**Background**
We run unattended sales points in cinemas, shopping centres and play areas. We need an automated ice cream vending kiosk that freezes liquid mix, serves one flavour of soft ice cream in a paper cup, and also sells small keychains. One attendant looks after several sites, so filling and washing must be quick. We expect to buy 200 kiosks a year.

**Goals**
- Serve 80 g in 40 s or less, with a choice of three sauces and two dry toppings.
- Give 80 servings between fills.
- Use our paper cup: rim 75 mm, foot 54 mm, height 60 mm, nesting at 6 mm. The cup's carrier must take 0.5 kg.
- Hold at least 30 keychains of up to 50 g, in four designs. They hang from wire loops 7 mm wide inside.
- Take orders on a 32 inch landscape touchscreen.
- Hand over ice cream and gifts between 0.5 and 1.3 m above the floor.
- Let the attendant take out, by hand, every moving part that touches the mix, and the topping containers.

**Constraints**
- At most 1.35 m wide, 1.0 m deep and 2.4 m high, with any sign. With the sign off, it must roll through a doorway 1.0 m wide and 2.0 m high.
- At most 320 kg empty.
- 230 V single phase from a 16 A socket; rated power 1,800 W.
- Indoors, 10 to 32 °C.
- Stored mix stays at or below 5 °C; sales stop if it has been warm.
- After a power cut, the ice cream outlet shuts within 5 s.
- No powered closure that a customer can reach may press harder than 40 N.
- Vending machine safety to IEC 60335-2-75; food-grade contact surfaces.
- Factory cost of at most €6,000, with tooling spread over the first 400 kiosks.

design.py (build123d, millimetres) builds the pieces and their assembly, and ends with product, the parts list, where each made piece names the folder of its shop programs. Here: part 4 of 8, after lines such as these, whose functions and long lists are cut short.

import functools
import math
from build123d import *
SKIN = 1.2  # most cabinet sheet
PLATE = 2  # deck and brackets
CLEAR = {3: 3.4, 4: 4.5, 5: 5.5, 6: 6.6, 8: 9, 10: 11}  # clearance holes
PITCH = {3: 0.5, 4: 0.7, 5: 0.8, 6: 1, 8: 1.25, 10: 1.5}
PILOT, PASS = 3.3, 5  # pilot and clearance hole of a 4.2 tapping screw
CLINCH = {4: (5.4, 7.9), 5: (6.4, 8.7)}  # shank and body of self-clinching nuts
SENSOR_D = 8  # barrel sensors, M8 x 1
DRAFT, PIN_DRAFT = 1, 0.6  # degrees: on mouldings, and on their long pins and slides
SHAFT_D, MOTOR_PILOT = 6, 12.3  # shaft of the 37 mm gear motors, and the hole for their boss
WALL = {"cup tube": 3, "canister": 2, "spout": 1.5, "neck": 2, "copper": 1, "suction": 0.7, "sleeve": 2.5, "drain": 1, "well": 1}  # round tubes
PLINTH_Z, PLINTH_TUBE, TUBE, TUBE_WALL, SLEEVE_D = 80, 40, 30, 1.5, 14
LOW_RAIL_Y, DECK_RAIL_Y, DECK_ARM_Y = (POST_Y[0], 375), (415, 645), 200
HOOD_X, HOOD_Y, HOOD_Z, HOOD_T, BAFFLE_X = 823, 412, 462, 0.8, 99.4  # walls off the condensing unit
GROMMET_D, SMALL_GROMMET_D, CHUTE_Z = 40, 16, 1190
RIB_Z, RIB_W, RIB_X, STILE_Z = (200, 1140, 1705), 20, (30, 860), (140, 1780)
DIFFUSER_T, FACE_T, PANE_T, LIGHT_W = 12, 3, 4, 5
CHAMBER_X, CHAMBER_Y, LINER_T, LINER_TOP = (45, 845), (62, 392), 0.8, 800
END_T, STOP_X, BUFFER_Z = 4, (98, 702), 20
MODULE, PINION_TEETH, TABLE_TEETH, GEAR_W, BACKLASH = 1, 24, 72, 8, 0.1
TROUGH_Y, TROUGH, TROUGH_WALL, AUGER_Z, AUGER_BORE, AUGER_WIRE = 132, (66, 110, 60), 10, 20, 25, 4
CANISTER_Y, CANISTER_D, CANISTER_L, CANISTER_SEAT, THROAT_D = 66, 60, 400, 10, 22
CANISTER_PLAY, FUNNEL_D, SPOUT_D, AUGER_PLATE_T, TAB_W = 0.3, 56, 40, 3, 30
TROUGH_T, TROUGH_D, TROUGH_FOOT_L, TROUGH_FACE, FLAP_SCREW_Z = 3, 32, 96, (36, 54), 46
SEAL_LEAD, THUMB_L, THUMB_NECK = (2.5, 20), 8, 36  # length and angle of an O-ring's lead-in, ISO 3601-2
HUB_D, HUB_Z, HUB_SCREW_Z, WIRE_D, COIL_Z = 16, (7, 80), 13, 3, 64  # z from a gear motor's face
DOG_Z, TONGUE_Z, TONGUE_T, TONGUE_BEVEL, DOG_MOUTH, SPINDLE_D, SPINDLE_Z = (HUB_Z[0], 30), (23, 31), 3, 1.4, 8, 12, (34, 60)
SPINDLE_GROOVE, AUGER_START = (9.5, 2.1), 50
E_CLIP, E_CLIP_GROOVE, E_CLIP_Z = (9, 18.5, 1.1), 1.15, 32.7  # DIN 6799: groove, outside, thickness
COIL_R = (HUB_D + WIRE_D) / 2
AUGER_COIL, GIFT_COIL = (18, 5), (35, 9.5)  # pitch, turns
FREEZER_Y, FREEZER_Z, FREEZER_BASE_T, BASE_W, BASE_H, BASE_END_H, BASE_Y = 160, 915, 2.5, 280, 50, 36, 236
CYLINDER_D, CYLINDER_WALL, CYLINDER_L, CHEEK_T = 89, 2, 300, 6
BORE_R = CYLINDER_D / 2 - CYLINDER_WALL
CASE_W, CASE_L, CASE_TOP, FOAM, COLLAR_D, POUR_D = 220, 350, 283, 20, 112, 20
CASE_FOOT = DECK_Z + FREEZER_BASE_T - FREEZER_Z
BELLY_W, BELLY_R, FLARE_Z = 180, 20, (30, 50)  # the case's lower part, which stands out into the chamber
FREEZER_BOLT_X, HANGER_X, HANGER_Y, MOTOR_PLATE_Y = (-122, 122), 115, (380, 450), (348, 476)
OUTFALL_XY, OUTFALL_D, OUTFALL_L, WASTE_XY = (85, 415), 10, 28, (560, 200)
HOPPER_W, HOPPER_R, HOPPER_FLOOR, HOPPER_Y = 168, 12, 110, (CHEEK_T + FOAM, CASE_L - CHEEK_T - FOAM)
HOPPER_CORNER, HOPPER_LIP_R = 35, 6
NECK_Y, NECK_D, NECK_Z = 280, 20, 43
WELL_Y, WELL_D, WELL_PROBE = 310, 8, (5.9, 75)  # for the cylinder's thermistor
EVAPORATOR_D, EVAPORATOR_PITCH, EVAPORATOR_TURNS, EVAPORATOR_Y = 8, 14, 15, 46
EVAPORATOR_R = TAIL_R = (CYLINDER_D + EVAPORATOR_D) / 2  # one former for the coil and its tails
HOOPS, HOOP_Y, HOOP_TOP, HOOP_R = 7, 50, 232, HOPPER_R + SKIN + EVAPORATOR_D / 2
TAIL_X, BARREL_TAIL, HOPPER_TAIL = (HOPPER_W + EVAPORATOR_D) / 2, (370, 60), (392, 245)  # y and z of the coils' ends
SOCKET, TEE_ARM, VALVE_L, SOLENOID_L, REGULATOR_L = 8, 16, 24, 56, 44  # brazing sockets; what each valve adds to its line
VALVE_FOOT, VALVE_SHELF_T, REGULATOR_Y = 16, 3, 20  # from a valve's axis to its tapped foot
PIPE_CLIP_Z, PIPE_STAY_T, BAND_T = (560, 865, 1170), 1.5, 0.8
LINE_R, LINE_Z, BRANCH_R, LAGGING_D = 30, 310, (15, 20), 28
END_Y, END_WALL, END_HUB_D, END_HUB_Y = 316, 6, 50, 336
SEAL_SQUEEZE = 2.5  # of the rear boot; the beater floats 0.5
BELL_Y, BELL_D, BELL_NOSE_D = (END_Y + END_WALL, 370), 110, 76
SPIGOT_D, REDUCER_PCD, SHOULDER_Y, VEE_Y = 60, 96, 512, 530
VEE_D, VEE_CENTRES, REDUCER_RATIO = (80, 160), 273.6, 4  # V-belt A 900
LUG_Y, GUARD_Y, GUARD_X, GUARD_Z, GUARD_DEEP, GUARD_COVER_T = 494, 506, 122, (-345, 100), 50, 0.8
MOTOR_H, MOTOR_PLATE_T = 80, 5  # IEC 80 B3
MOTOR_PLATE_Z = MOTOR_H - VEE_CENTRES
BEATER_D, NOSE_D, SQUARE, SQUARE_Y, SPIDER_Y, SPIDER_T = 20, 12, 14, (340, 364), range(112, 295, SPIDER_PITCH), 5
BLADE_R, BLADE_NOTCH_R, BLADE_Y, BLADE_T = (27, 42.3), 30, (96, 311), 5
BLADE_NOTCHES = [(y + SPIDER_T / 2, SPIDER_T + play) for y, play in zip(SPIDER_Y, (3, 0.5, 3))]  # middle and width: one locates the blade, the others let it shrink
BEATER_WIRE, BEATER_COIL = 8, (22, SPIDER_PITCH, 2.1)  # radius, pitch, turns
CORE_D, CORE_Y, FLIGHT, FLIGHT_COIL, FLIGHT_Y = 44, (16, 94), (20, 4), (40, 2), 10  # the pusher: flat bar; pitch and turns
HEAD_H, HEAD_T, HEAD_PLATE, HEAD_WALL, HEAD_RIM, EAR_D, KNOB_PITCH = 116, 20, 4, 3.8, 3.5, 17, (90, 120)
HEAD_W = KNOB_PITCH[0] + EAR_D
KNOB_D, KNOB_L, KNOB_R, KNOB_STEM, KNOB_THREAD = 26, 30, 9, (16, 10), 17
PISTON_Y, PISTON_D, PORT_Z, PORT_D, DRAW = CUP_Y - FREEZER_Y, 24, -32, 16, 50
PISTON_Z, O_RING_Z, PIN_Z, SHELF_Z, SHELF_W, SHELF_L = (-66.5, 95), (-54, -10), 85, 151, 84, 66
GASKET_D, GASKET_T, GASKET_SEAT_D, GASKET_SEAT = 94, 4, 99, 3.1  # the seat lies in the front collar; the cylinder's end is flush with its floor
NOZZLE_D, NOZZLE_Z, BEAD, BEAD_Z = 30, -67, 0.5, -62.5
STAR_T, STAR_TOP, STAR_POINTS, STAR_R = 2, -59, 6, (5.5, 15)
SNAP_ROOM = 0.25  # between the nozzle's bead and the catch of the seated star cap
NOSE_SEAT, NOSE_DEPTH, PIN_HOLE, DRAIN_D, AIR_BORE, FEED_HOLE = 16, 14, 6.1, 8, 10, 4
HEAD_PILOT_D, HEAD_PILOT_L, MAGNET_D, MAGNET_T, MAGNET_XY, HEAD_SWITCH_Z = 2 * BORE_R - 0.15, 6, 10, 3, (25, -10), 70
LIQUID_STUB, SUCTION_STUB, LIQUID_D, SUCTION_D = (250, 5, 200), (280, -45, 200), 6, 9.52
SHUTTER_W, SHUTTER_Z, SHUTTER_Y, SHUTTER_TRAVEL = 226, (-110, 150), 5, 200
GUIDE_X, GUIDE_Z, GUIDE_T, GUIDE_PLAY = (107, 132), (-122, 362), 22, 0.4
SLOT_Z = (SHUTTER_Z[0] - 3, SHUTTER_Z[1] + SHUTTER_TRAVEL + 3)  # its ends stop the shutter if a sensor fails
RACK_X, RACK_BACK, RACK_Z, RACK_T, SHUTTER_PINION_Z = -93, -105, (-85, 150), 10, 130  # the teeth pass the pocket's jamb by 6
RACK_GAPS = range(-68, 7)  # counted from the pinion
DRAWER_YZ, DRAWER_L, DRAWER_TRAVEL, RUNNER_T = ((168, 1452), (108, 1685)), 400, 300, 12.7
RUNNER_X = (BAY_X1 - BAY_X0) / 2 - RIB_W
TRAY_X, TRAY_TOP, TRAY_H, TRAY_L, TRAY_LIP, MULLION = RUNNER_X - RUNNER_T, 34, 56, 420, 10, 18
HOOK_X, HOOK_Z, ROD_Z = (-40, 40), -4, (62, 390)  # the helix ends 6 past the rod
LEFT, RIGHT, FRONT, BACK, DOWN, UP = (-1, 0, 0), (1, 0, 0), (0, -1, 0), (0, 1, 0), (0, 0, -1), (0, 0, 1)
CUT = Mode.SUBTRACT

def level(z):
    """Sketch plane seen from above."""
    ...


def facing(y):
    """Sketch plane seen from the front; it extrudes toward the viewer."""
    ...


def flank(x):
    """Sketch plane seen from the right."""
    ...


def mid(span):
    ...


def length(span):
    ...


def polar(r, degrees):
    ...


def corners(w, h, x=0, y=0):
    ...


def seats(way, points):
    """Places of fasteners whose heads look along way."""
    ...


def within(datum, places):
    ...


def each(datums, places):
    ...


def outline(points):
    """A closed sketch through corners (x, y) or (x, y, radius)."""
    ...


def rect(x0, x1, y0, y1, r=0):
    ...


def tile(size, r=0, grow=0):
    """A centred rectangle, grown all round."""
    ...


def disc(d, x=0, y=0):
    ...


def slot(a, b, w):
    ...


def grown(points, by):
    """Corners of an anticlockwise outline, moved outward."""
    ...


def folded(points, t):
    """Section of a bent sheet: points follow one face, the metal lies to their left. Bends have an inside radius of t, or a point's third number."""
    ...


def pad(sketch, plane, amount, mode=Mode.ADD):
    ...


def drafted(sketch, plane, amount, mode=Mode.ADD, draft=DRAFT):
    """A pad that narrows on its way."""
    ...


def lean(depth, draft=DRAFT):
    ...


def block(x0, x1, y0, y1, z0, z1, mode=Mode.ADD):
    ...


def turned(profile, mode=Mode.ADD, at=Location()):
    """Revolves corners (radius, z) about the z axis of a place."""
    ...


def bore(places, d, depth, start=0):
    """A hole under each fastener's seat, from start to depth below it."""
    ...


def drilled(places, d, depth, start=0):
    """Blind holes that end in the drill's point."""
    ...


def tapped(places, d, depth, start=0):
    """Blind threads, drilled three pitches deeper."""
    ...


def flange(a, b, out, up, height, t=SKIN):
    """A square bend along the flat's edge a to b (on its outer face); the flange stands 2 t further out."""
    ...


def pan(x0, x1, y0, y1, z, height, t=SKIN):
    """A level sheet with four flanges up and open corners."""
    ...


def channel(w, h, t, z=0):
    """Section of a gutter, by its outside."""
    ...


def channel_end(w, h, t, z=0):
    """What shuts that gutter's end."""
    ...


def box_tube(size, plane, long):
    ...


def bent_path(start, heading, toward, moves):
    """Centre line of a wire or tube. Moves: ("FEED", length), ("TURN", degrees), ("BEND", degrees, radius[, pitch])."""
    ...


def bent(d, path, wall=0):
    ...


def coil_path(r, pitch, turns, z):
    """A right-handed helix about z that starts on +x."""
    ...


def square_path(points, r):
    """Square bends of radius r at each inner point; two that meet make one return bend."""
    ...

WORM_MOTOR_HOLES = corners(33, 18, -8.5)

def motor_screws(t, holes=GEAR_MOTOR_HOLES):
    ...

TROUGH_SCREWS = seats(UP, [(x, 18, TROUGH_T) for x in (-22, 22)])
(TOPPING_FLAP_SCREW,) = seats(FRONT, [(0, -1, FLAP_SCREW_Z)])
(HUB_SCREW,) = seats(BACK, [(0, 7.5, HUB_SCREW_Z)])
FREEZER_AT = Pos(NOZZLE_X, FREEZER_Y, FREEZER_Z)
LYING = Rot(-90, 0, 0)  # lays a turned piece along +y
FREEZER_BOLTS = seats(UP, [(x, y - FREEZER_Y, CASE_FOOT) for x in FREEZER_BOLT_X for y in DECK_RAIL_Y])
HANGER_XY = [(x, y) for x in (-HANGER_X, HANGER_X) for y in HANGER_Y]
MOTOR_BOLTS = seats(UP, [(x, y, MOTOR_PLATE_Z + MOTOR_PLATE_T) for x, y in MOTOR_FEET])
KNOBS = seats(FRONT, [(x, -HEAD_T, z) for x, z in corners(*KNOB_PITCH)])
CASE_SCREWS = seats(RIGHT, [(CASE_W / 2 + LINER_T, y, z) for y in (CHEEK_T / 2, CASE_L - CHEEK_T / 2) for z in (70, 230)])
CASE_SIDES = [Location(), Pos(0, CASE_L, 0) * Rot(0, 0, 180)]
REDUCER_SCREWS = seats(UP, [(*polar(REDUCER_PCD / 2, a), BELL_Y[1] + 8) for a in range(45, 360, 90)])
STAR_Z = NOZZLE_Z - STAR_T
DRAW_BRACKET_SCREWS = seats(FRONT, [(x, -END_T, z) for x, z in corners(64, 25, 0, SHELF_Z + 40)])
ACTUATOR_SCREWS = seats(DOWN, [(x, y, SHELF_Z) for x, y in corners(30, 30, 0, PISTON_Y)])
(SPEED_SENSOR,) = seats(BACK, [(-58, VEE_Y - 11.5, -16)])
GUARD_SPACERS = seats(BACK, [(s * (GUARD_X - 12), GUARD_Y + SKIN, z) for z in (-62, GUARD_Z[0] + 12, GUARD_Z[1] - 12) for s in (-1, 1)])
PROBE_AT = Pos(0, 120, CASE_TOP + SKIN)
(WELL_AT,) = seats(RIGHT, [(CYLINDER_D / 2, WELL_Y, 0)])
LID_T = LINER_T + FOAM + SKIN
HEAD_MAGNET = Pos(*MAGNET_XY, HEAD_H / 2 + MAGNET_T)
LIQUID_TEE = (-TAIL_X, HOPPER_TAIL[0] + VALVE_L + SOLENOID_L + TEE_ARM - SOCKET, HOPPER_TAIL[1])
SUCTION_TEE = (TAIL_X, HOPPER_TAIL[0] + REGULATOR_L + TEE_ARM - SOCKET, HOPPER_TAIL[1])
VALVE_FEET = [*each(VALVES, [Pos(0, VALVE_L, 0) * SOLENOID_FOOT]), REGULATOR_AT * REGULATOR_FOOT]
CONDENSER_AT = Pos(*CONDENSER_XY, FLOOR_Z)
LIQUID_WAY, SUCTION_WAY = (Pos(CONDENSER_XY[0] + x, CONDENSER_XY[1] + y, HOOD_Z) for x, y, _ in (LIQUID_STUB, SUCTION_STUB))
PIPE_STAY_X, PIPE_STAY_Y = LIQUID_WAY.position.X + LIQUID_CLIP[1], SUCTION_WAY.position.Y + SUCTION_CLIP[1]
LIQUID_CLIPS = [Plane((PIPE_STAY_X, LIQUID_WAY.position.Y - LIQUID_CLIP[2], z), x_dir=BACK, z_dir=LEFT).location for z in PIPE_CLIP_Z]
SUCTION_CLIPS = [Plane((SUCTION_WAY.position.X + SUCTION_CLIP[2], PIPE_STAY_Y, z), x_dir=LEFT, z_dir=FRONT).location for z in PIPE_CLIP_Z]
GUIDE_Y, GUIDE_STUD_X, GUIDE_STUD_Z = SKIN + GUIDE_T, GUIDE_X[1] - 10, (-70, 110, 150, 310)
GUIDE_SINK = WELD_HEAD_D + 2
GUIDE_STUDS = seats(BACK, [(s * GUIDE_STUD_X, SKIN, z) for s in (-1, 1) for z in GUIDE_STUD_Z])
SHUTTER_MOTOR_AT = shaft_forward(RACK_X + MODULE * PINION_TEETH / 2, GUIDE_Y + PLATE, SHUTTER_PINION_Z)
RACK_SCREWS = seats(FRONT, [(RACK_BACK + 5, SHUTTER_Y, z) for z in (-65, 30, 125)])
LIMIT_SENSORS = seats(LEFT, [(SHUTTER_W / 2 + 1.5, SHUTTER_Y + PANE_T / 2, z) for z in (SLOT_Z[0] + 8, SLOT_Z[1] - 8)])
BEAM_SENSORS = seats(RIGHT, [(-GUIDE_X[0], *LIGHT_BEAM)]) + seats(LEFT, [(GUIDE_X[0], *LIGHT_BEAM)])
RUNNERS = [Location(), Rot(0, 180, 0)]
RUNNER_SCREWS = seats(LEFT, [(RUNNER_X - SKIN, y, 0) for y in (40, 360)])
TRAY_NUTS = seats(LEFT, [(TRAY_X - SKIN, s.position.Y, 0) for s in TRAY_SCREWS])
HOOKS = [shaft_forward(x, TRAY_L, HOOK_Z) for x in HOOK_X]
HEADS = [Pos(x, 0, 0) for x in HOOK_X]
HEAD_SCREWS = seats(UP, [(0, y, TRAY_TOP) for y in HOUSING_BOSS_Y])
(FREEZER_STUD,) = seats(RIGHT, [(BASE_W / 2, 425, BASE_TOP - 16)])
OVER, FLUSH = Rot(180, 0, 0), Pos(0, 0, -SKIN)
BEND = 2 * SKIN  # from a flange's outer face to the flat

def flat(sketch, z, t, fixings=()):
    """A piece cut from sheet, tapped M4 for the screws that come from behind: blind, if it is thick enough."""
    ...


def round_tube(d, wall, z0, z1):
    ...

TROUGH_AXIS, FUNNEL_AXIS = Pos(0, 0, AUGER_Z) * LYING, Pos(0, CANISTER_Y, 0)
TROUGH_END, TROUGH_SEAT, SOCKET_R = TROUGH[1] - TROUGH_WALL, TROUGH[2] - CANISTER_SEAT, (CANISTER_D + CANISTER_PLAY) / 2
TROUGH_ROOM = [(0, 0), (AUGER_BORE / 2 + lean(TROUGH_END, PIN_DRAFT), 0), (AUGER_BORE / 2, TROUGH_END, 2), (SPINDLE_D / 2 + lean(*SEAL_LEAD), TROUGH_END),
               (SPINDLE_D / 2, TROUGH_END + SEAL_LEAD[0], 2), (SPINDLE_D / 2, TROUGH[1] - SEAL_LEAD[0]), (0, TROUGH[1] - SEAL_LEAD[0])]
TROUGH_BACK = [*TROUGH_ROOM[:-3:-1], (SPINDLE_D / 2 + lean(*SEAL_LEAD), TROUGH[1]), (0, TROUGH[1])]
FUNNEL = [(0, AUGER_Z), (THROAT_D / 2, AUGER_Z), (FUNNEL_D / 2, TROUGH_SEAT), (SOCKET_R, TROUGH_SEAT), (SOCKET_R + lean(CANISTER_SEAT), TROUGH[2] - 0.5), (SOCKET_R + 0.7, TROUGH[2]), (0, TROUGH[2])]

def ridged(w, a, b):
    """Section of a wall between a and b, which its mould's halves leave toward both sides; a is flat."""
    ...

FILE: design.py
def trough_moulding():
    w, long, h = TROUGH
    boss, rim = SPINDLE_D / 2 + TROUGH_T, SOCKET_R + TROUGH_T
    with BuildPart() as trough:
        pad(ridged(w, 0, TROUGH_T + lean(TROUGH_SCREWS[1].position.X - 3, PIN_DRAFT)), facing(0), -TROUGH_FOOT_L)
        pad(rect(-2, 2, 0, AUGER_Z) - [disc(1, x, TROUGH_T + 0.65) for x in (-2, 2)], facing(0), -TROUGH_FOOT_L)  # neck
        pad(ridged(TROUGH_FACE[0], 0, TROUGH_T), level(0), TROUGH_FACE[1])
        pad(ridged(w + 2, -1, TROUGH_FOOT_L), level(0), h, Mode.INTERSECT)  # draft on the plates' ends
        pad(ridged(w + 2, -1, TROUGH_FACE[1]), facing(0), -long, Mode.INTERSECT)
        pad(disc(9, 0, FLAP_SCREW_Z), facing(0), -16)
        turned([(0, 0), (TROUGH_D / 2, 0), (TROUGH_D / 2, TROUGH_END + TROUGH_T, 4), (boss, TROUGH_END + TROUGH_T, TROUGH_T / 2), (boss, long), (0, long)], at=TROUGH_AXIS)
        turned([(0, AUGER_Z), (THROAT_D / 2 + TROUGH_T, AUGER_Z), (FUNNEL_D / 2 + 1, TROUGH_SEAT - TROUGH_T), (rim, TROUGH_SEAT - 1.5), (rim, h), (0, h)], at=FUNNEL_AXIS)
        for profile, axis in ((TROUGH_ROOM, TROUGH_AXIS), (TROUGH_BACK, TROUGH_AXIS), (FUNNEL, FUNNEL_AXIS)):
            turned(profile, CUT, axis)
        bore(TROUGH_SCREWS, CLEAR[5], TROUGH_T, -1)
        bore([TOPPING_FLAP_SCREW], 4 - PITCH[4], 15)
    return trough.part


def make_trough():
    """Moulded. With canister, auger and flap it is one shut container, which two thumb screws free from its drive."""
    with BuildPart() as trough:
        add(trough_moulding())
        bore([TOPPING_FLAP_SCREW], 4, 12)
    return trough.part


def make_canister():
    return round_tube(CANISTER_D, WALL["canister"], 0, CANISTER_L)


CANISTER_LID = [(FUNNEL_D / 2 - 1.2, -8), (FUNNEL_D / 2 - 0.4, -7.2), (FUNNEL_D / 2 - 0.4, 0), (CANISTER_D / 2 + 2, 0), (CANISTER_D / 2 + 2, 4)]


def make_canister_lid():
    with BuildPart() as lid:
        turned([(0, -8), *CANISTER_LID, (0, 4)])
    return lid.part


def make_auger_plate():
    with BuildPart() as plate:
        pad(outline([(-24, -32, 6), (24, -32, 6), (24, AUGER_Z), (-24, AUGER_Z)]) - disc(MOTOR_PILOT), level(0), AUGER_PLATE_T)
        block(-TAB_W / 2, TAB_W / 2, AUGER_Z, AUGER_Z + PLATE, 0, AUGER_PLATE_T)
        with Locations(*motor_screws(AUGER_PLATE_T)):
            CounterSinkHole(CLEAR[3] / 2, 3.4, counter_sink_angle=90)
    return plate.part


HUB, HUB_BORE = [(HUB_D / 2 - 1, HUB_Z[0]), (HUB_D / 2, HUB_Z[0] + 1), (HUB_D / 2, HUB_Z[1] - 1), (HUB_D / 2 - 1, HUB_Z[1])], HUB_Z[1] - ROD_Z[0]


def make_helix_hub():
    """Runs in the bulkhead's bush, which takes the hook's weight off the motor."""
    with BuildPart() as hub:
        turned([(0, HUB_Z[0]), *HUB, (0, HUB_Z[1])])
        drilled(seats(DOWN, [(0, 0, HUB_Z[0])]) + seats(UP, [(0, 0, HUB_Z[1])]), SHAFT_D, HUB_BORE)
        bore([HUB_SCREW], 4, 7.5, -1)
    return hub.part


def chisel(root, tip):
    """Leaves a blade across a shaft's end, bevelled from both sides to a ridge."""
    t, way = TONGUE_T / 2, math.copysign(1, tip - root)
    for side in (-1, 1):
        waste = [(t, root), (HUB_D, root), (HUB_D, tip), (t - TONGUE_BEVEL, tip), (t, tip - way * TONGUE_BEVEL)]
        pad(outline([(side * x, z) for x, z in waste]), facing(HUB_D), 2 * HUB_D, CUT)


DOG_ROOT = TONGUE_Z[0] - 1


def make_drive_dog():
    """Two pointed prongs: the spindle's tongue falls between them, or their bevels turn it aside."""
    with BuildPart() as dog:
        pad(disc(HUB_D) - disc(SHAFT_D), level(DOG_Z[0]), length(DOG_Z))
        pad(disc(DOG_MOUTH), level(DOG_ROOT), DOG_Z[1] - DOG_ROOT, CUT)
        chisel(DOG_ROOT, DOG_Z[1])
        bore([HUB_SCREW], 4, 7.5, -1)
    return dog.part


SPINDLE_NECK = SPINDLE_Z[0] + TROUGH_WALL + 0.2
SPINDLE_SEAL_Z = SPINDLE_Z[0] + TROUGH_WALL / 2
SPINDLE = [(SPINDLE_D / 2 - 0.55, TONGUE_Z[0]), (SPINDLE_D / 2 - 0.05, TONGUE_Z[0] + 0.5), (SPINDLE_D / 2 - 0.05, SPINDLE_NECK), (HUB_D / 2, SPINDLE_NECK), (HUB_D / 2, SPINDLE_Z[1])]


def make_auger_spindle():
    """Sealed in the trough's back wall, which lies between its collar and an E-clip; its tongue plugs into the drive dog."""
    d, w = SPINDLE_GROOVE
    with BuildPart() as spindle:
        turned([(0, TONGUE_Z[0]), *SPINDLE, (0, SPINDLE_Z[1])])
        pad(disc(HUB_D) - disc(d), level(SPINDLE_SEAL_Z - w / 2), w, CUT)  # O-ring 9.5 x 1.5
        pad(disc(HUB_D) - disc(E_CLIP[0]), level(E_CLIP_Z), E_CLIP_GROOVE, CUT)
        chisel(*TONGUE_Z[::-1])
    return spindle.part


AUGER_PATH, GIFT_HELIX_PATH = coil_path((HUB_D + AUGER_WIRE) / 2, *AUGER_COIL, AUGER_START), coil_path(COIL_R, *GIFT_COIL, COIL_Z)


def make_auger():
    return bent(AUGER_WIRE, AUGER_PATH)


def make_topping_flap():
    with BuildPart() as flap:
        pad(rect(-17, 17, 3, 54, 5), facing(0), 1)
        bore([TOPPING_FLAP_SCREW], CLEAR[4], 1)
    return flap.part


def make_spout():
    return round_tube(SPOUT_D, WALL["spout"], -20, 0)


# ======================================================================== Freezer
def make_freezer_base():
    """A channel that takes the belt's pull; with its ends welded in and its bolts bedded in sealant, it gathers condensate and seal leaks."""
    under = CASE_FOOT - FREEZER_BASE_T
    with BuildPart() as base:
        pad(channel(BASE_W, BASE_H, FREEZER_BASE_T, under), facing(GUARD_Y), GUARD_Y - BASE_Y)
        bore(FREEZER_BOLTS, CLEAR[8], FREEZER_BASE_T)
        bore(seats(UP, [(x, y, CASE_FOOT) for x, y in HANGER_XY]), CLEAR[10], FREEZER_BASE_T)
        bore([Pos(*OUTFALL_XY, CASE_FOOT)], OUTFALL_D + 0.1, FREEZER_BASE_T)
        bore([FREEZER_STUD], 5, FREEZER_BASE_T)
    return base.part


def make_base_end():
    with BuildPart() as end:
        pad(channel_end(BASE_W, BASE_END_H, FREEZER_BASE_T, CASE_FOOT - FREEZER_BASE_T), facing(GUARD_Y), FREEZER_BASE_T)
        bore(GUARD_SPACERS[:2], CLEAR[4], 5)
    return end.part


def case_section(grow=0):
    """The freezer's case, seen from the front: wide round the hopper, narrow and rounded under the cylinder."""
    half = [(BELLY_W / 2, CASE_FOOT, BELLY_R), (BELLY_W / 2, FLARE_Z[0], PLATE), (CASE_W / 2, FLARE_Z[1], 0), (CASE_W / 2, CASE_TOP, 0)]
    return outline(grown(half + [(-x, z, r) for x, z, r in half[::-1]], grow))


def belly_section():
    half = [(BELLY_W / 2, CASE_FOOT, BELLY_R - PLATE), (BELLY_W / 2, FLARE_Z[0], PLATE), (CASE_W / 2, FLARE_Z[1], 0)]
    return folded([(-x, z, r) for x, z, r in half[::-1]] + half, PLATE)


def make_freezer_belly():
    """Carries the front plate and the head out over the cup, from the base behind the liner."""
    with BuildPart() as belly:
        pad(belly_section(), facing(CHEEK_T), 2 * CHEEK_T - CASE_L)
        bore([WELL_AT], WELL_D + 0.5, 0, -CASE_W / 2)
    return belly.part


def make_base_saddle():
    """Shuts the base's front end round the belly, and backs the liner's opening."""
    with BuildPart() as saddle:
        pad(rect(-BASE_W / 2, BASE_W / 2, CASE_FOOT - 14, FLARE_Z[0] - 2, 3) - case_section(0.1), facing(BASE_Y), PLATE)
    return saddle.part


def make_outfall():
    return round_tube(OUTFALL_D, WALL["drain"], -OUTFALL_L, 0)


def cheek(shape, y, opening):
    pad(shape - disc(opening + 0.1), facing(y), CHEEK_T)
    tapped(each(CASE_SIDES, CASE_SCREWS), 3, 9)


def make_freezer_front():
    with BuildPart() as plate:
        cheek(case_section(), CHEEK_T, COLLAR_D)
        bore(KNOBS, 8, 30)
        bore(DRAW_BRACKET_SCREWS, 5, 12)
    return plate.part


def make_freezer_back():
    with BuildPart() as plate:
        cheek(rect(-CASE_W / 2, CASE_W / 2, CASE_FOOT, CASE_TOP), CASE_L, BELL_NOSE_D)
        bore(seats(BACK, [(x, CASE_L, z) for x in (-TAIL_X, TAIL_X) for _, z in (BARREL_TAIL, HOPPER_TAIL)]), 14, CHEEK_T)
        bore(seats(BACK, [(0, CASE_L, HOPPER_TAIL[1])]), POUR_D, CHEEK_T)
        bore(within(LYING, REDUCER_SCREWS), 6, 40)
    return plate.part


COLLAR = [(COLLAR_D / 2 - 0.5, 0), (COLLAR_D / 2, 0.5), (COLLAR_D / 2, CHEEK_T), (COLLAR_D / 2 + 3, CHEEK_T), (COLLAR_D / 2 + 3, 2 * CHEEK_T)]
COLLAR_BORE = [(GASKET_SEAT_D / 2 + 0.5, 0), (GASKET_SEAT_D / 2, 0.5), (GASKET_SEAT_D / 2, GASKET_SEAT), (CYLINDER_D / 2 + 0.05, GASKET_SEAT), (CYLINDER_D / 2 + 0.05, 2 * CHEEK_T)]


def make_front_collar():
    """Carries the cylinder's mouth, seats the door's gasket, and keeps the cold from the front plate."""
    return ring(COLLAR + COLLAR_BORE[::-1])


def make_switch_lug():
    x, y = MAGNET_XY
    return flat(rect(x - 11, x + 11, y - 9, 0) - slot((x, y), (x, y - 15), 8.2), HEAD_SWITCH_Z, END_T)


def make_freezer_side():
    with BuildPart() as side:
        pad(rect(-3, CASE_L + 3, FLARE_Z[1] - 4, CASE_TOP, 2), flank(CASE_W / 2), LINER_T)
        bore(CASE_SCREWS, CLEAR[3], LINER_T)
    return side.part


def make_cylinder():
    with BuildPart() as cylinder:
        add(round_tube(CYLINDER_D, CYLINDER_WALL, GASKET_SEAT, CYLINDER_L))
        pad(disc(NECK_D, 0, NECK_Y), facing(0), CYLINDER_D, CUT)
    return cylinder.part


END_OUTSIDE = [(END_HUB_D / 2 - 1, END_HUB_Y), (END_HUB_D / 2 - 0.03, END_HUB_Y - 1), (END_HUB_D / 2 - 0.03, END_Y + END_WALL), (CYLINDER_D / 2, END_Y + END_WALL), (CYLINDER_D / 2, CYLINDER_L)]
END_INSIDE = [(BORE_R, CYLINDER_L), (BORE_R, END_Y, 3), (BEATER_D / 2 + 0.5, END_Y)]


def make_cylinder_end():
    """A cup, butt-welded to the cylinder and polished inside: it leaves no crevice, and the shaft seal runs on its floor."""
    return ring([*END_OUTSIDE, *END_INSIDE, (END_INSIDE[-1][0], END_HUB_Y)])


def make_probe_well():
    """Leads through the foam to the cylinder's wall, 45 behind the evaporator's last turn; the thermistor is bedded on that wall."""
    return round_tube(WELL_D, WALL["well"], 0, (BELLY_W - CYLINDER_D) / 2)


BELL_OUTSIDE = [(BELL_NOSE_D / 2 - 1, BELL_Y[0]), (BELL_NOSE_D / 2, BELL_Y[0] + 1), (BELL_NOSE_D / 2, CASE_L), (BELL_D / 2, CASE_L), (BELL_D / 2, BELL_Y[1])]
BELL_ROOM = [(SPIGOT_D / 2 + 0.5, BELL_Y[1]), (SPIGOT_D / 2, BELL_Y[1] - 0.5), (SPIGOT_D / 2, END_HUB_Y), (END_HUB_D / 2, END_HUB_Y)]
BELL_SEAT = [(END_HUB_D / 2, BELL_Y[0] + 1), (END_HUB_D / 2 + 1, BELL_Y[0])]


def make_drive_bell():
    """Centres the reducer on the cylinder, and keeps the cold from it and from the back plate."""
    with BuildPart() as bell:
        turned(BELL_OUTSIDE + BELL_ROOM + BELL_SEAT)
        bore(REDUCER_SCREWS, CLEAR[6], 30)
        pad(disc(DRAIN_D, 0, CASE_L + 10), facing(BELL_D), BELL_D, CUT)  # a leak past the seal drains here
    return bell.part


def evaporator_path():
    """Round the cylinder; both tails leave on a tangent and run back under those of the hopper."""
    end, z = BARREL_TAIL
    leg = math.sqrt(TAIL_X**2 + z**2 - EVAPORATOR_R**2)
    slant = math.degrees(math.atan2(leg, EVAPORATOR_R) - math.atan2(z, TAIL_X))
    wrap, first = 360 * EVAPORATOR_TURNS + 180 - 2 * slant, end - EVAPORATOR_Y - TAIL_R
    moves = [("FEED", first), ("BEND", 90, TAIL_R), ("FEED", leg - TAIL_R), ("TURN", -90), ("BEND", wrap, EVAPORATOR_R, EVAPORATOR_PITCH),
             ("TURN", 90), ("FEED", leg - TAIL_R), ("BEND", 90, TAIL_R), ("FEED", first - wrap / 360 * EVAPORATOR_PITCH)]
    across, down = polar(1, -90 - slant)
    return (TAIL_X, end, z), FRONT, (across, 0, down), moves


def make_evaporator():
    return bent(EVAPORATOR_D, evaporator_path(), WALL["copper"])


def hopper_coil_path():
    """Hoops under the hopper's floor and up both its walls: 3 m of soldered contact pass about 7.5 W/K, or 50 W from mix at 3 C."""
    end, z = HOPPER_TAIL
    low, points = HOPPER_FLOOR - EVAPORATOR_D / 2, []
    for k in range(HOOPS):
        x, y = TAIL_X * (-1) ** k, HOOP_Y + 2 * HOOP_R * k
        points += [(x, y, HOOP_TOP if k else z), (x, y, low), (-x, y, low), (-x, y, HOOP_TOP if k < HOOPS - 1 else z)]
    return square_path([(TAIL_X, end, z), *points, (-TAIL_X, end, z)], HOOP_R)


def make_hopper_coil():
    return bent(EVAPORATOR_D, hopper_coil_path(), WALL["copper"])


def line_path(tee, stub, bare=0):
    """Up out of a tee, across, and down into a stub of the condensing unit; bare shortens both ends."""
    (x, y, z), end = tee, (FREEZER_AT.inverse() * CONDENSER_AT * Pos(*stub)).position
    return square_path([(x, y, z + TEE_ARM - SOCKET + bare), (x, y, LINE_Z), (end.X, end.Y, LINE_Z), (end.X, end.Y, end.Z - SOCKET + bare)], LINE_R)


def branch_path(tee, start, r):
    """From the cylinder's circuit up into a tee."""
    x, y, z = tee
    return square_path([(x, start - SOCKET, BARREL_TAIL[1]), (x, y, BARREL_TAIL[1]), (x, y, z - TEE_ARM + SOCKET)], r)


SUCTION_PATH, SUCTION_BRANCH_PATH = line_path(SUCTION_TEE, SUCTION_STUB), branch_path(SUCTION_TEE, BARREL_TAIL[0], BRANCH_R[1])
LIQUID_PATH, LIQUID_BRANCH_PATH = line_path(LIQUID_TEE, LIQUID_STUB), branch_path(LIQUID_TEE, BARREL_TAIL[0] + VALVE_L + SOLENOID_L, BRANCH_R[0])


def make_suction_line():
    return bent(SUCTION_D, SUCTION_PATH, WALL["suction"])


def make_liquid_line():
    return bent(LIQUID_D, LIQUID_PATH, WALL["copper"])


def make_suction_branch():
    return bent(SUCTION_D, SUCTION_BRANCH_PATH, WALL["suction"])


def make_liquid_branch():
    return bent(LIQUID_D, LIQUID_BRANCH_PATH, WALL["copper"])


def make_lagging():
    """Pushed back while the line is brazed. What stays bare, valves, tee and branch, drips into the freezer's base."""
    return bent(LAGGING_D, line_path(SUCTION_TEE, SUCTION_STUB, 2 * SOCKET), (LAGGING_D - SUCTION_D) / 2)


def make_pipe_stay():
    """Stands on the hood and is welded to the rear deck rail; three clips hold each refrigerant line to it,
    which puts their lowest modes near 55 and 65 Hz, against the beater motor's 23."""
    x, y, rail = PIPE_STAY_X, PIPE_STAY_Y, DECK_RAIL_Y[1] - TUBE / 2 - PIPE_STAY_T
    with BuildPart() as stay:
        pad(folded([(x - 18, rail), (x, rail), (x, y), (x + 56, y)], PIPE_STAY_T), level(HOOD_Z), PIPE_CLIP_Z[-1] + 15 - HOOD_Z)
        pad(Pos(SUCTION_WAY.position.X, HOOD_Z) * tile((GROMMET_D - 2, 8), 1), facing(y), -PIPE_STAY_T, CUT)  # clears the grommet
        bore(LIQUID_CLIPS + SUCTION_CLIPS, CLINCH[5][0], PIPE_STAY_T)
    return stay.part


def valve_shelf(feet):
    """An angle, welded to the freezer's back plate; its slot takes up the scatter of the brazed joints."""
    ys = [foot.position.Y for foot in feet]
    with BuildPart() as shelf:
        pad(folded([(14, 0), (-18, 0), (-18, -24)], VALVE_SHELF_T), facing(CASE_L), CASE_L - max(ys) - 10)
        pad(slot((0, min(ys) - 2), (0, max(ys) + 2), CLEAR[5]), level(0), -VALVE_SHELF_T, CUT)
    return shelf.part


def make_short_shelf():
    return valve_shelf(VALVE_FEET[::2])


def make_long_shelf():
    return valve_shelf(VALVE_FEET[1:2])


def hopper_form(inset, rim):
    """All that lies within and above a face of the hopper, out to the rim: its outer face, or with inset = SKIN its inner one."""
    top = CASE_TOP + inset
    with BuildPart() as form:
        pad(Pos(0, mid(HOPPER_Y)) * tile((HOPPER_W, length(HOPPER_Y)), HOPPER_CORNER, -inset), level(top), HOPPER_FLOOR - CASE_TOP)
        fillet(form.edges().group_by(Axis.Z)[0], HOPPER_R + SKIN - inset)
        pad(rim, level(top), FOAM)
        fillet(form.faces().filter_by(Axis.Z).sort_by(Axis.Z)[1].inner_wires()[0].edges(), HOPPER_LIP_R + inset)
    return form.part


def make_hopper():
    """Deep-drawn in one with the freezer's top: 8.2 l, with no seam or corner in the mix."""
    rim = rect(-CASE_W / 2, CASE_W / 2, 0, CASE_L)
    with BuildPart() as hopper:
        add(hopper_form(0, rim))
        add(hopper_form(SKIN, rim), mode=CUT)
        pad(disc(NECK_D + 0.1, 0, NECK_Y), level(HOPPER_FLOOR), SKIN, CUT)
    return hopper.part


def make_hopper_lid():  # drawn upside down
    with BuildPart() as lid:
        pan(-CASE_W / 2 - 4, CASE_W / 2 + 4, -6, CASE_L + 6, 0, LID_T + 10)
        pad(disc(8.5, 0, PROBE_AT.position.Y), level(0), SKIN, CUT)
    return lid.part


def lid_layer(z, t, hole):
    return flat(rect(-CASE_W / 2, CASE_W / 2, 0, CASE_L, 3) - disc(hole, 0, PROBE_AT.position.Y), CASE_TOP + SKIN + z, t)


def make_lid_foam():
    return lid_layer(LINER_T, FOAM, 15)


def make_lid_liner():  # sealed to the lid all round with food-grade silicone
    return lid_layer(0, LINER_T, 8.5)


def make_mix_probe():
    return ring([(0, -165), (14, -165, 6), (14, -135, 6), (4, -135), (4, -4), (8, -4), (8, 0), (4, 0), (4, LID_T + 12), (0, LID_T + 12)])


def make_feed_neck():
    return round_tube(NECK_D, WALL["neck"], NECK_Z, HOPPER_FLOOR + SKIN)


AIR_TUBE = [(7.3, -25), (7.85, -24), (7.85, 0), (10, 0), (10, 160)]


def make_air_tube():
    """Mix enters by the side hole, air from the top."""
    with BuildPart() as tube:
        turned([(AIR_BORE / 2, AIR_TUBE[0][1]), *AIR_TUBE, (AIR_BORE / 2, AIR_TUBE[-1][1])])
        pad(disc(FEED_HOLE, 0, 6), facing(0), 12, CUT)
    return tube.part

def make_case_foam():
    """Poured through the back plate, it fills the case; it is drawn clear of the coils' turns."""
    r = EVAPORATOR_D / 2 + 0.5
    front, rear = EVAPORATOR_Y - r, BELL_Y[0]
    with BuildPart() as foam:
        pad(case_section(-PLATE) + rect(-CASE_W / 2, CASE_W / 2, FLARE_Z[1] + PLATE, CASE_TOP), facing(CHEEK_T), 2 * CHEEK_T - CASE_L)
        for d, y0, y1 in ((2 * COLLAR[-1][0], 0, COLLAR[-1][1]), (CYLINDER_D, 0, rear), (2 * (EVAPORATOR_R + r), front, NECK_Y), (BELL_NOSE_D, rear, CASE_L)):
            pad(disc(d), facing(y1), y1 - y0, CUT)
        add(hopper_form(0, rect(-CASE_W, CASE_W, 0, CASE_L)), mode=CUT)
        block(-TAIL_X - r, TAIL_X + r, HOOP_Y - r, NECK_Y, HOPPER_FLOOR - 2 * r, HOPPER_TAIL[1] + 2 * r, CUT)
        pad(disc(NECK_D, 0, NECK_Y), level(0), HOPPER_FLOOR, CUT)
        bore(within(LYING, REDUCER_SCREWS), 6, 37)
        bore([WELL_AT], WELL_D, 1, -CASE_W / 2)
        bore(DRAW_BRACKET_SCREWS, 5, 12)
        start, _, toward, moves = evaporator_path()
        foot = Vector(start) + Vector(toward) * (moves[2][1] + TAIL_R)
        for side, straight in ((1, moves[0][1]), (-1, moves[-1][1])):
            bend = BARREL_TAIL[0] - straight
            pad(slot((side * foot.X, foot.Z), (side * TAIL_X, BARREL_TAIL[1]), 2 * r + 1), facing(bend), TAIL_R + r, CUT)
            for z, y in ((BARREL_TAIL[1], bend), (HOPPER_TAIL[1], NECK_Y)):
                pad(disc(2 * r, side * TAIL_X, z), facing(CASE_L), CASE_L - y, CUT)
    return foam.part


def make_sensor_lug():
    x, _, z = SPEED_SENSOR.position
    with BuildPart() as lug:
        pad(outline([(x - 10, CASE_FOOT), (x + 10, CASE_FOOT), (x + 10, z + 10, 8), (x - 10, z + 10, 8)]), facing(LUG_Y), END_T)
        bore([SPEED_SENSOR], SENSOR_D, 40)
    return lug.part


def make_guard_plate():
    x, _, z = SPEED_SENSOR.position
    ways = [disc(60), disc(12, x, z), slot((0, 8 - VEE_CENTRES), (0, -8 - VEE_CENTRES), 66)]  # reducer, sensor, motor
    with BuildPart() as plate:
        pad(rect(-GUARD_X, GUARD_X, *GUARD_Z, 5) - ways, facing(GUARD_Y), -SKIN)
        bore(GUARD_SPACERS, CLEAR[4], SKIN)
    return plate.part


def make_guard_cover():
    with BuildPart() as cover:
        pan(-GUARD_X, GUARD_X, *GUARD_Z, 0, GUARD_DEEP, GUARD_COVER_T)
        bore(seats(UP, [(s.position.X, s.position.Z, GUARD_COVER_T) for s in GUARD_SPACERS]), CLEAR[4], GUARD_COVER_T)
    return cover.part


def make_motor_plate():
    with BuildPart() as plate:
        pad(rect(-HANGER_X - 14, HANGER_X + 14, *MOTOR_PLATE_Y, 6) - Pos(0, mid(MOTOR_PLATE_Y)) * tile((150, 56), 10), level(MOTOR_PLATE_Z), MOTOR_PLATE_T)
        bore(MOTOR_BOLTS, CLEAR[8], MOTOR_PLATE_T)
        bore(seats(DOWN, [(x, y, MOTOR_PLATE_Z) for x, y in HANGER_XY]), CLEAR[10], MOTOR_PLATE_T)
    return plate.part


NOSE_Y = (2, NOSE_DEPTH + 0.5)
BEATER_SHAFT = [(NOSE_D / 2 - 1, NOSE_Y[0]), (NOSE_D / 2 - 0.05, NOSE_Y[0] + 1), (NOSE_D / 2 - 0.05, NOSE_Y[1]), (BEATER_D / 2, NOSE_Y[1]), (BEATER_D / 2, SQUARE_Y[1] - 3), (BEATER_D / 2 - 2, SQUARE_Y[1])]


def make_beater_shaft():
    with BuildPart() as shaft:
        turned([(0, NOSE_Y[0]), *BEATER_SHAFT, (0, SQUARE_Y[1])])
        pad(disc(30) - tile((SQUARE - 0.1, SQUARE - 0.1)), level(SQUARE_Y[0]), 30, CUT)
    return shaft.part


def make_beater_spider():
    slots = [rect(s * BLADE_NOTCH_R, s * 50, -BLADE_T / 2 - 0.1, BLADE_T / 2 + 0.1) for s in (-1, 1)]
    return flat(disc(2 * BEATER_COIL[0] - BEATER_WIRE) + tile((76, 18), 3) - disc(BEATER_D + 0.1) - slots, 0, SPIDER_T)


BEATER_HELIX_PATH = coil_path(*BEATER_COIL, (SPIDER_Y[0] + SPIDER_Y[-1] + SPIDER_T) / 2 - BEATER_COIL[1] * BEATER_COIL[2] / 2)
BLADE = [(BLADE_R[0], -BLADE_T / 2), (BLADE_R[1] - 3, -BLADE_T / 2), (BLADE_R[1], BLADE_T / 2 - 0.5), (BLADE_R[1], BLADE_T / 2), (BLADE_R[0], BLADE_T / 2)]


def make_beater_helix():
    return bent(BEATER_WIRE, BEATER_HELIX_PATH)


def make_pusher_core():
    """Shuts the way back through the flight's middle."""
    return round_tube(CORE_D, (CORE_D - BEATER_D - 0.1) / 2, *CORE_Y)


FLIGHT_PATH = coil_path((CORE_D + FLIGHT[0]) / 2, *FLIGHT_COIL, FLIGHT_Y)


def make_pusher_flight():
    """Flat bar wound on edge to 0.5 mm from the wall: it screws the frozen mix to the port at about 0.5 bar."""
    with BuildPart() as flight:
        with BuildSketch(Plane(FLIGHT_PATH[0], x_dir=RIGHT, z_dir=BACK)):
            Rectangle(*FLIGHT)
        sweep(path=bent_path(*FLIGHT_PATH), is_frenet=True)
    return flight.part


def make_shaft_seal():
    """A boot that turns with the shaft and comes out with it. Its flared lip is drawn at its free length: the cylinder's end folds it back,
    by 2 mm even with the beater forward against its bush."""
    r, y, face = BEATER_D / 2 - 0.6, SPIDER_Y[-1] + SPIDER_T, END_Y + SEAL_SQUEEZE
    return ring([(r, y), (15, y), (27, y + 3, 2), (27, y + 13, 1), (20.5, y + 13), (27, face - 1), (26, face), (18, y + 13), (r, y + 13)])


def make_scraper_blade():
    with BuildPart() as blade:
        pad(outline(BLADE), level(BLADE_Y[0]), length(BLADE_Y))
        for y, w in BLADE_NOTCHES:
            block(0, BLADE_NOTCH_R, -BLADE_T, BLADE_T, y - w / 2, y + w / 2, CUT)
    return blade.part


NOSE_FLOOR_R = NOSE_SEAT / 2 - lean(NOSE_DEPTH, PIN_DRAFT)
NOSE_BUSH = [(NOSE_FLOOR_R - 0.4, -NOSE_DEPTH), (NOSE_FLOOR_R - 0.03, 1 - NOSE_DEPTH), (NOSE_SEAT / 2 - 0.04, 0)]


def make_nose_bush():
    """Front bearing of the beater, tapered like its seat. The shaft's shoulder keeps it in; it slips out for cleaning."""
    return ring([(NOSE_D / 2, -NOSE_DEPTH), *NOSE_BUSH, (NOSE_D / 2, NOSE_BUSH[-1][1])])


BARREL_AT, BARREL_R, WEB_SPLAY, WEB_ROOT, WEB_FILLET = Pos(0, PISTON_Y, 0), PISTON_D / 2 + HEAD_WALL, 4, 3, 1
WEB_X = BARREL_R / math.cos(math.radians(WEB_SPLAY)) + lean(-PISTON_Y - HEAD_T, WEB_SPLAY)  # a web's outside, level with the rim
HEAD_RIDGE, HEAD_FILLET = HEAD_PLATE + lean(HEAD_H / 2 - PORT_Z, PIN_DRAFT), 1.2
NOZZLE_TIP_R = NOZZLE_D / 2 - lean(STAR_TOP - NOZZLE_Z)
NOZZLE_BEAD = [(NOZZLE_D / 2, BEAD_Z - 1.5), (NOZZLE_D / 2 + BEAD, BEAD_Z - 0.3), (NOZZLE_D / 2 + BEAD, BEAD_Z), (NOZZLE_D / 2, BEAD_Z)]
VALVE_BORE = [(PISTON_D / 2, NOZZLE_Z), (PISTON_D / 2, HEAD_H / 2 - SEAL_LEAD[0]), (PISTON_D / 2 + lean(*SEAL_LEAD), HEAD_H / 2)]


def head_outline():
    """A plate with an ear for a hand nut at each corner."""
    x, top, r = HEAD_W / 2, (KNOB_PITCH[1] + EAR_D) / 2, EAR_D / 2 - 0.5
    upper = [(x, top, r), (x - EAR_D, top, r), (x - EAR_D, HEAD_H / 2, 2)]
    upper += [(-a, z, r) for a, z, r in upper[::-1]]
    return outline(upper + [(-a, -z, r) for a, z, r in upper])


def web_room(z):
    """Section of the hollow between plate, webs and barrel; it is narrowest at the port, where the mould's two slides meet."""
    wider = lean(abs(z - PORT_Z), PIN_DRAFT)
    half = WEB_X - HEAD_WALL + wider
    with BuildSketch() as section:
        add(rect(-half, half, PISTON_Y, wider - HEAD_RIDGE) - disc(PISTON_D + 2 * (HEAD_RIM - wider), 0, PISTON_Y))
        fillet(section.vertices(), WEB_FILLET)
    return level(z) * section.face()


def head_moulding(valve_bore):
    knobs = corners(*KNOB_PITCH)
    side, top = HEAD_W / 2 - HEAD_RIM + 0.5, (KNOB_PITCH[1] - CLEAR[8]) / 2 - 2
    x, y = polar(BARREL_R, -WEB_SPLAY)
    web = [(x, PISTON_Y + y), (WEB_X, -HEAD_T, WEB_ROOT), (WEB_X + WEB_ROOT + 0.5, -HEAD_T), (WEB_X + WEB_ROOT + 1, 0)]
    with BuildPart() as door:
        drafted(head_outline(), facing(0), HEAD_T)
        pad(outline(web + [(-a, *rest) for a, *rest in web[::-1]]) + disc(2 * BARREL_R, 0, PISTON_Y), level(-HEAD_H / 2), HEAD_H)
        for way in (-1, 1):
            drafted(rect(way * WEB_X, way * side, -top, top, 1.8), facing(-HEAD_T - WEB_ROOT), HEAD_PLATE - HEAD_T - WEB_ROOT, CUT)
        fillet(door.faces().filter_by(Axis.Y).group_by(Axis.Y)[1].edges(), HEAD_FILLET)
        loft([web_room(z) for z in (-HEAD_H / 2, PORT_Z, HEAD_H / 2)], ruled=True, mode=CUT)
        pad(disc(PORT_D + 2 * HEAD_RIM, 0, PORT_Z), facing(PISTON_Y), PISTON_Y + HEAD_PLATE - 1)
        nozzle = [(NOZZLE_TIP_R - BEAD, NOZZLE_Z), (NOZZLE_TIP_R, NOZZLE_Z + BEAD), (NOZZLE_D / 2, STAR_TOP)]
        turned([(0, NOZZLE_Z), *nozzle, (NOZZLE_TIP_R + lean(-HEAD_H / 2 - NOZZLE_Z), -HEAD_H / 2), (0, -HEAD_H / 2)], at=BARREL_AT)
        revolve((BARREL_AT * (Plane.XZ * outline([(PISTON_D / 2, NOZZLE_Z), *NOZZLE_BEAD, (PISTON_D / 2, STAR_TOP)]))).faces(), -BARREL_AT.z_axis, 180)  # the bead lies in the cavity's half
        turned([(0, NOZZLE_Z), *valve_bore, (0, HEAD_H / 2)], CUT, BARREL_AT)
        r, hub = HEAD_PILOT_D / 2, NOSE_SEAT / 2 + HEAD_RIM
        turned([(r - lean(HEAD_PILOT_L, PIN_DRAFT), HEAD_PILOT_L - 1), (r - 0.7, HEAD_PILOT_L), (r - 2, HEAD_PILOT_L), (r - 2.2, 0, 1), (r - 4, 0), (r - 4, -1), (r, -1)], at=LYING)  # centres the beater's bearing in the cylinder
        turned([(NOSE_FLOOR_R, 0), (NOSE_FLOOR_R, -1), (hub + 3, -1), (hub + 3, 0), (hub, 0, HEAD_FILLET), (hub - lean(NOSE_DEPTH), NOSE_DEPTH), (NOSE_SEAT / 2 + 0.5, NOSE_DEPTH), (NOSE_SEAT / 2, NOSE_DEPTH - 0.5)], at=LYING)
        drafted(disc(PORT_D, 0, PORT_Z), facing(HEAD_PILOT_L), HEAD_PILOT_L - PISTON_Y, CUT)
        for at in knobs:
            drafted(disc(CLEAR[8] + 0.5, *at), facing(0), HEAD_T, CUT, PIN_DRAFT)
        pad(disc(MAGNET_D + 4, *MAGNET_XY), level(HEAD_H / 2 - 1), MAGNET_T + 1)
        bore([HEAD_MAGNET], MAGNET_D + 0.2, MAGNET_T)
    return door.part


def make_dispensing_door():
    """Moulded clear: a rimmed plate that shuts the cylinder, and the valve's barrel on two webs and the port's tube before it; the barrel is reamed.
    The rim runs into the webs, so that they and the barrel carry its bending from side to side."""
    return head_moulding(VALVE_BORE)


KNOB_BACK = [(KNOB_STEM[0] / 2 - 0.5, 0), (KNOB_STEM[0] / 2, 0.5), (KNOB_STEM[0] / 2, KNOB_STEM[1]), (KNOB_D / 2, KNOB_STEM[1] + 3)]
KNOB_DOME = [(KNOB_D / 2, KNOB_L, KNOB_R)]


def make_hand_nut():
    """Round and domed, with a knurled waist."""
    with BuildPart() as knob:
        turned([(0, 0), *KNOB_BACK, *KNOB_DOME, (0, KNOB_L)])
        tapped([OVER], 8, KNOB_THREAD)
    return knob.part


def make_door_gasket():  # thick enough to follow the door as the product bows it
    return flat(disc(GASKET_D) - disc(2 * BORE_R), 0, GASKET_T)


PISTON = [(PISTON_D / 2 - 1, PISTON_Z[0]), (PISTON_D / 2 - 0.05, PISTON_Z[0] + 2), (PISTON_D / 2 - 0.05, PISTON_Z[1])]
GROOVE_D, GROOVE_W, FORK_W, FORK_L = 20, 3.4, 13, 20


def make_piston():
    with BuildPart() as piston:
        turned([(0, PISTON_Z[0]), *PISTON, (0, PISTON_Z[1])])
        for z in O_RING_Z:  # O-ring 20 x 2.5
            pad(disc(30) - disc(GROOVE_D), level(z - GROOVE_W / 2), GROOVE_W, CUT)
        pad(tile((FORK_W, 30)), level(PISTON_Z[1]), -FORK_L, CUT)  # with the pin out, the head slides forward off the rod
        pad(disc(PIN_HOLE, 0, PIN_Z), flank(-15), 30, CUT)
    return piston.part


STAR_GROOVE = NOZZLE_BEAD[:2] + [(r, z + SNAP_ROOM) for r, z in NOZZLE_BEAD[2:]]
STAR_ROOM = [(0, NOZZLE_Z), (NOZZLE_TIP_R, NOZZLE_Z, 0.5), *STAR_GROOVE, (NOZZLE_D / 2 + 0.05, STAR_TOP - 1.2), (NOZZLE_D / 2 + 0.7, STAR_TOP), (0, STAR_TOP)]


def make_star_cap():
    """Snaps over the nozzle's bead and is tipped off it for washing. The shut piston stands 0.5 above its thin star, so each serving is pushed right out."""
    star = outline([(*polar(STAR_R[k % 2], 180 * k / STAR_POINTS), 1.6 if k % 2 else 0.5) for k in range(2 * STAR_POINTS)])
    r = NOZZLE_D / 2 + STAR_T
    with BuildPart() as cap:
        turned([(0, STAR_Z), (r - lean(STAR_TOP - STAR_Z), STAR_Z, STAR_T), (r, STAR_TOP), (0, STAR_TOP)])
        turned(STAR_ROOM, CUT)
        pad(star, level(STAR_Z), STAR_T, CUT)
    return cap.part


def make_draw_bracket():
    with BuildPart() as bracket:
        pad(folded([(-SHELF_L, SHELF_Z), (0, SHELF_Z), (0, SHELF_Z + 65)], END_T), flank(-SHELF_W / 2), SHELF_W)
        pad(disc(14, 0, PISTON_Y), level(SHELF_Z), END_T, CUT)
        bore(ACTUATOR_SCREWS, CLEAR[4], END_T)
        bore(DRAW_BRACKET_SCREWS, CLEAR[5], END_T)
    return bracket.part


# ======================================================================== Hatch shutter
def make_shutter():
    with BuildPart() as shutter:
        pad(rect(-SHUTTER_W / 2, SHUTTER_W / 2, *SHUTTER_Z, 4), facing(SHUTTER_Y), -PANE_T)
        bore(RACK_SCREWS, CLEAR[3], PANE_T)
    return shutter.part


def shutter_guide(way, sensors):
    with BuildPart() as guide:
        block(way * GUIDE_X[0], way * GUIDE_X[1], SKIN, GUIDE_Y, *GUIDE_Z)
        pad(rect(SHUTTER_Y - GUIDE_PLAY, SHUTTER_Y + PANE_T + GUIDE_PLAY, *SLOT_Z, 2), flank(0), way * (SHUTTER_W / 2 + GUIDE_PLAY), CUT)
        with Locations(*each(GUIDE_STUDS, [OVER])):  # sunk for the studs' heads
            CounterSinkHole(CLEAR[5] / 2, GUIDE_SINK / 2, GUIDE_T, counter_sink_angle=90)
        bore(sensors, SENSOR_D, 30, -10)
    return guide.part


def make_left_guide():
    return shutter_guide(-1, BEAM_SENSORS[:1])


def make_right_guide():
    return shutter_guide(1, BEAM_SENSORS[1:] + LIMIT_SENSORS)


def make_rack():
    pitch, slope = math.pi * MODULE, math.tan(math.radians(20))
    gap = [(x, s * (pitch / 4 + BACKLASH / 2 + x * slope)) for x, s in ((-1.25 * MODULE, -1), (1.1 * MODULE, -1), (1.1 * MODULE, 1), (-1.25 * MODULE, 1))]
    with BuildPart() as rack:
        block(RACK_BACK, RACK_X + MODULE, SHUTTER_Y + PANE_T, SHUTTER_Y + PANE_T + RACK_T, *RACK_Z)
        pad(Sketch([Pos(RACK_X, SHUTTER_PINION_Z + k * pitch) * outline(gap) for k in RACK_GAPS]), facing(0), -30, CUT)
        bore(RACK_SCREWS, 3, 20)
    return rack.part


def make_shutter_bracket():
    with BuildPart() as bracket:
        pad(rect(-GUIDE_X[1], RACK_X + 46, SHUTTER_PINION_Z - 29, SHUTTER_PINION_Z + 29, 4), facing(GUIDE_Y), -PLATE)
        bore(GUIDE_STUDS[1:3], CLEAR[5], 0, -30)
        bore([SHUTTER_MOTOR_AT], 11, 0, -PLATE)
        bore(within(SHUTTER_MOTOR_AT, motor_screws(PLATE, WORM_MOTOR_HOLES)), CLEAR[3], PLATE)
    return bracket.part


# ======================================================================== Gift drawers
def make_drawer_rail():
    with BuildPart() as rail:
        box_tube((RIB_W, TUBE), Plane((RUNNER_X + RIB_W / 2, DRAWER_L, 0), x_dir=RIGHT, z_dir=FRONT), DRAWER_L)
        bore(RUNNER_SCREWS, PILOT, 5)
    return rail.part


def make_gift_tray():
    x, y = TRAY_X - BEND, TRAY_L - BEND
    with BuildPart() as tray:
        block(-x, x, BEND, y, TRAY_TOP - SKIN, TRAY_TOP)
        for way, out in ((-1, LEFT), (1, RIGHT)):
            flange((way * x, BEND + SKIN, TRAY_TOP), (way * x, y - SKIN, TRAY_TOP), out, DOWN, TRAY_H)
        flange((SKIN - x, y, TRAY_TOP), (x - SKIN, y, TRAY_TOP), BACK, DOWN, TRAY_H)
        flange((SKIN - x, BEND, TRAY_TOP), (x - SKIN, BEND, TRAY_TOP), FRONT, DOWN, TRAY_H)
        for way in (-1, 1):  # the front is open but for a lip and a mullion between the hooks
            pad(rect(way * MULLION / 2, way * 2 * x, -TRAY_H, TRAY_TOP - TRAY_LIP, 2), facing(0), -SKIN, CUT)
        bore(HOOKS, MOTOR_PILOT, 0, -SKIN)
        bore(each(HOOKS, motor_screws(SKIN)), CLEAR[3], SKIN)
        bore(each(RUNNERS, TRAY_NUTS), CLINCH[4][0], SKIN)
        bore(each(HEADS, HEAD_SCREWS), PASS, SKIN)
    return tray.part
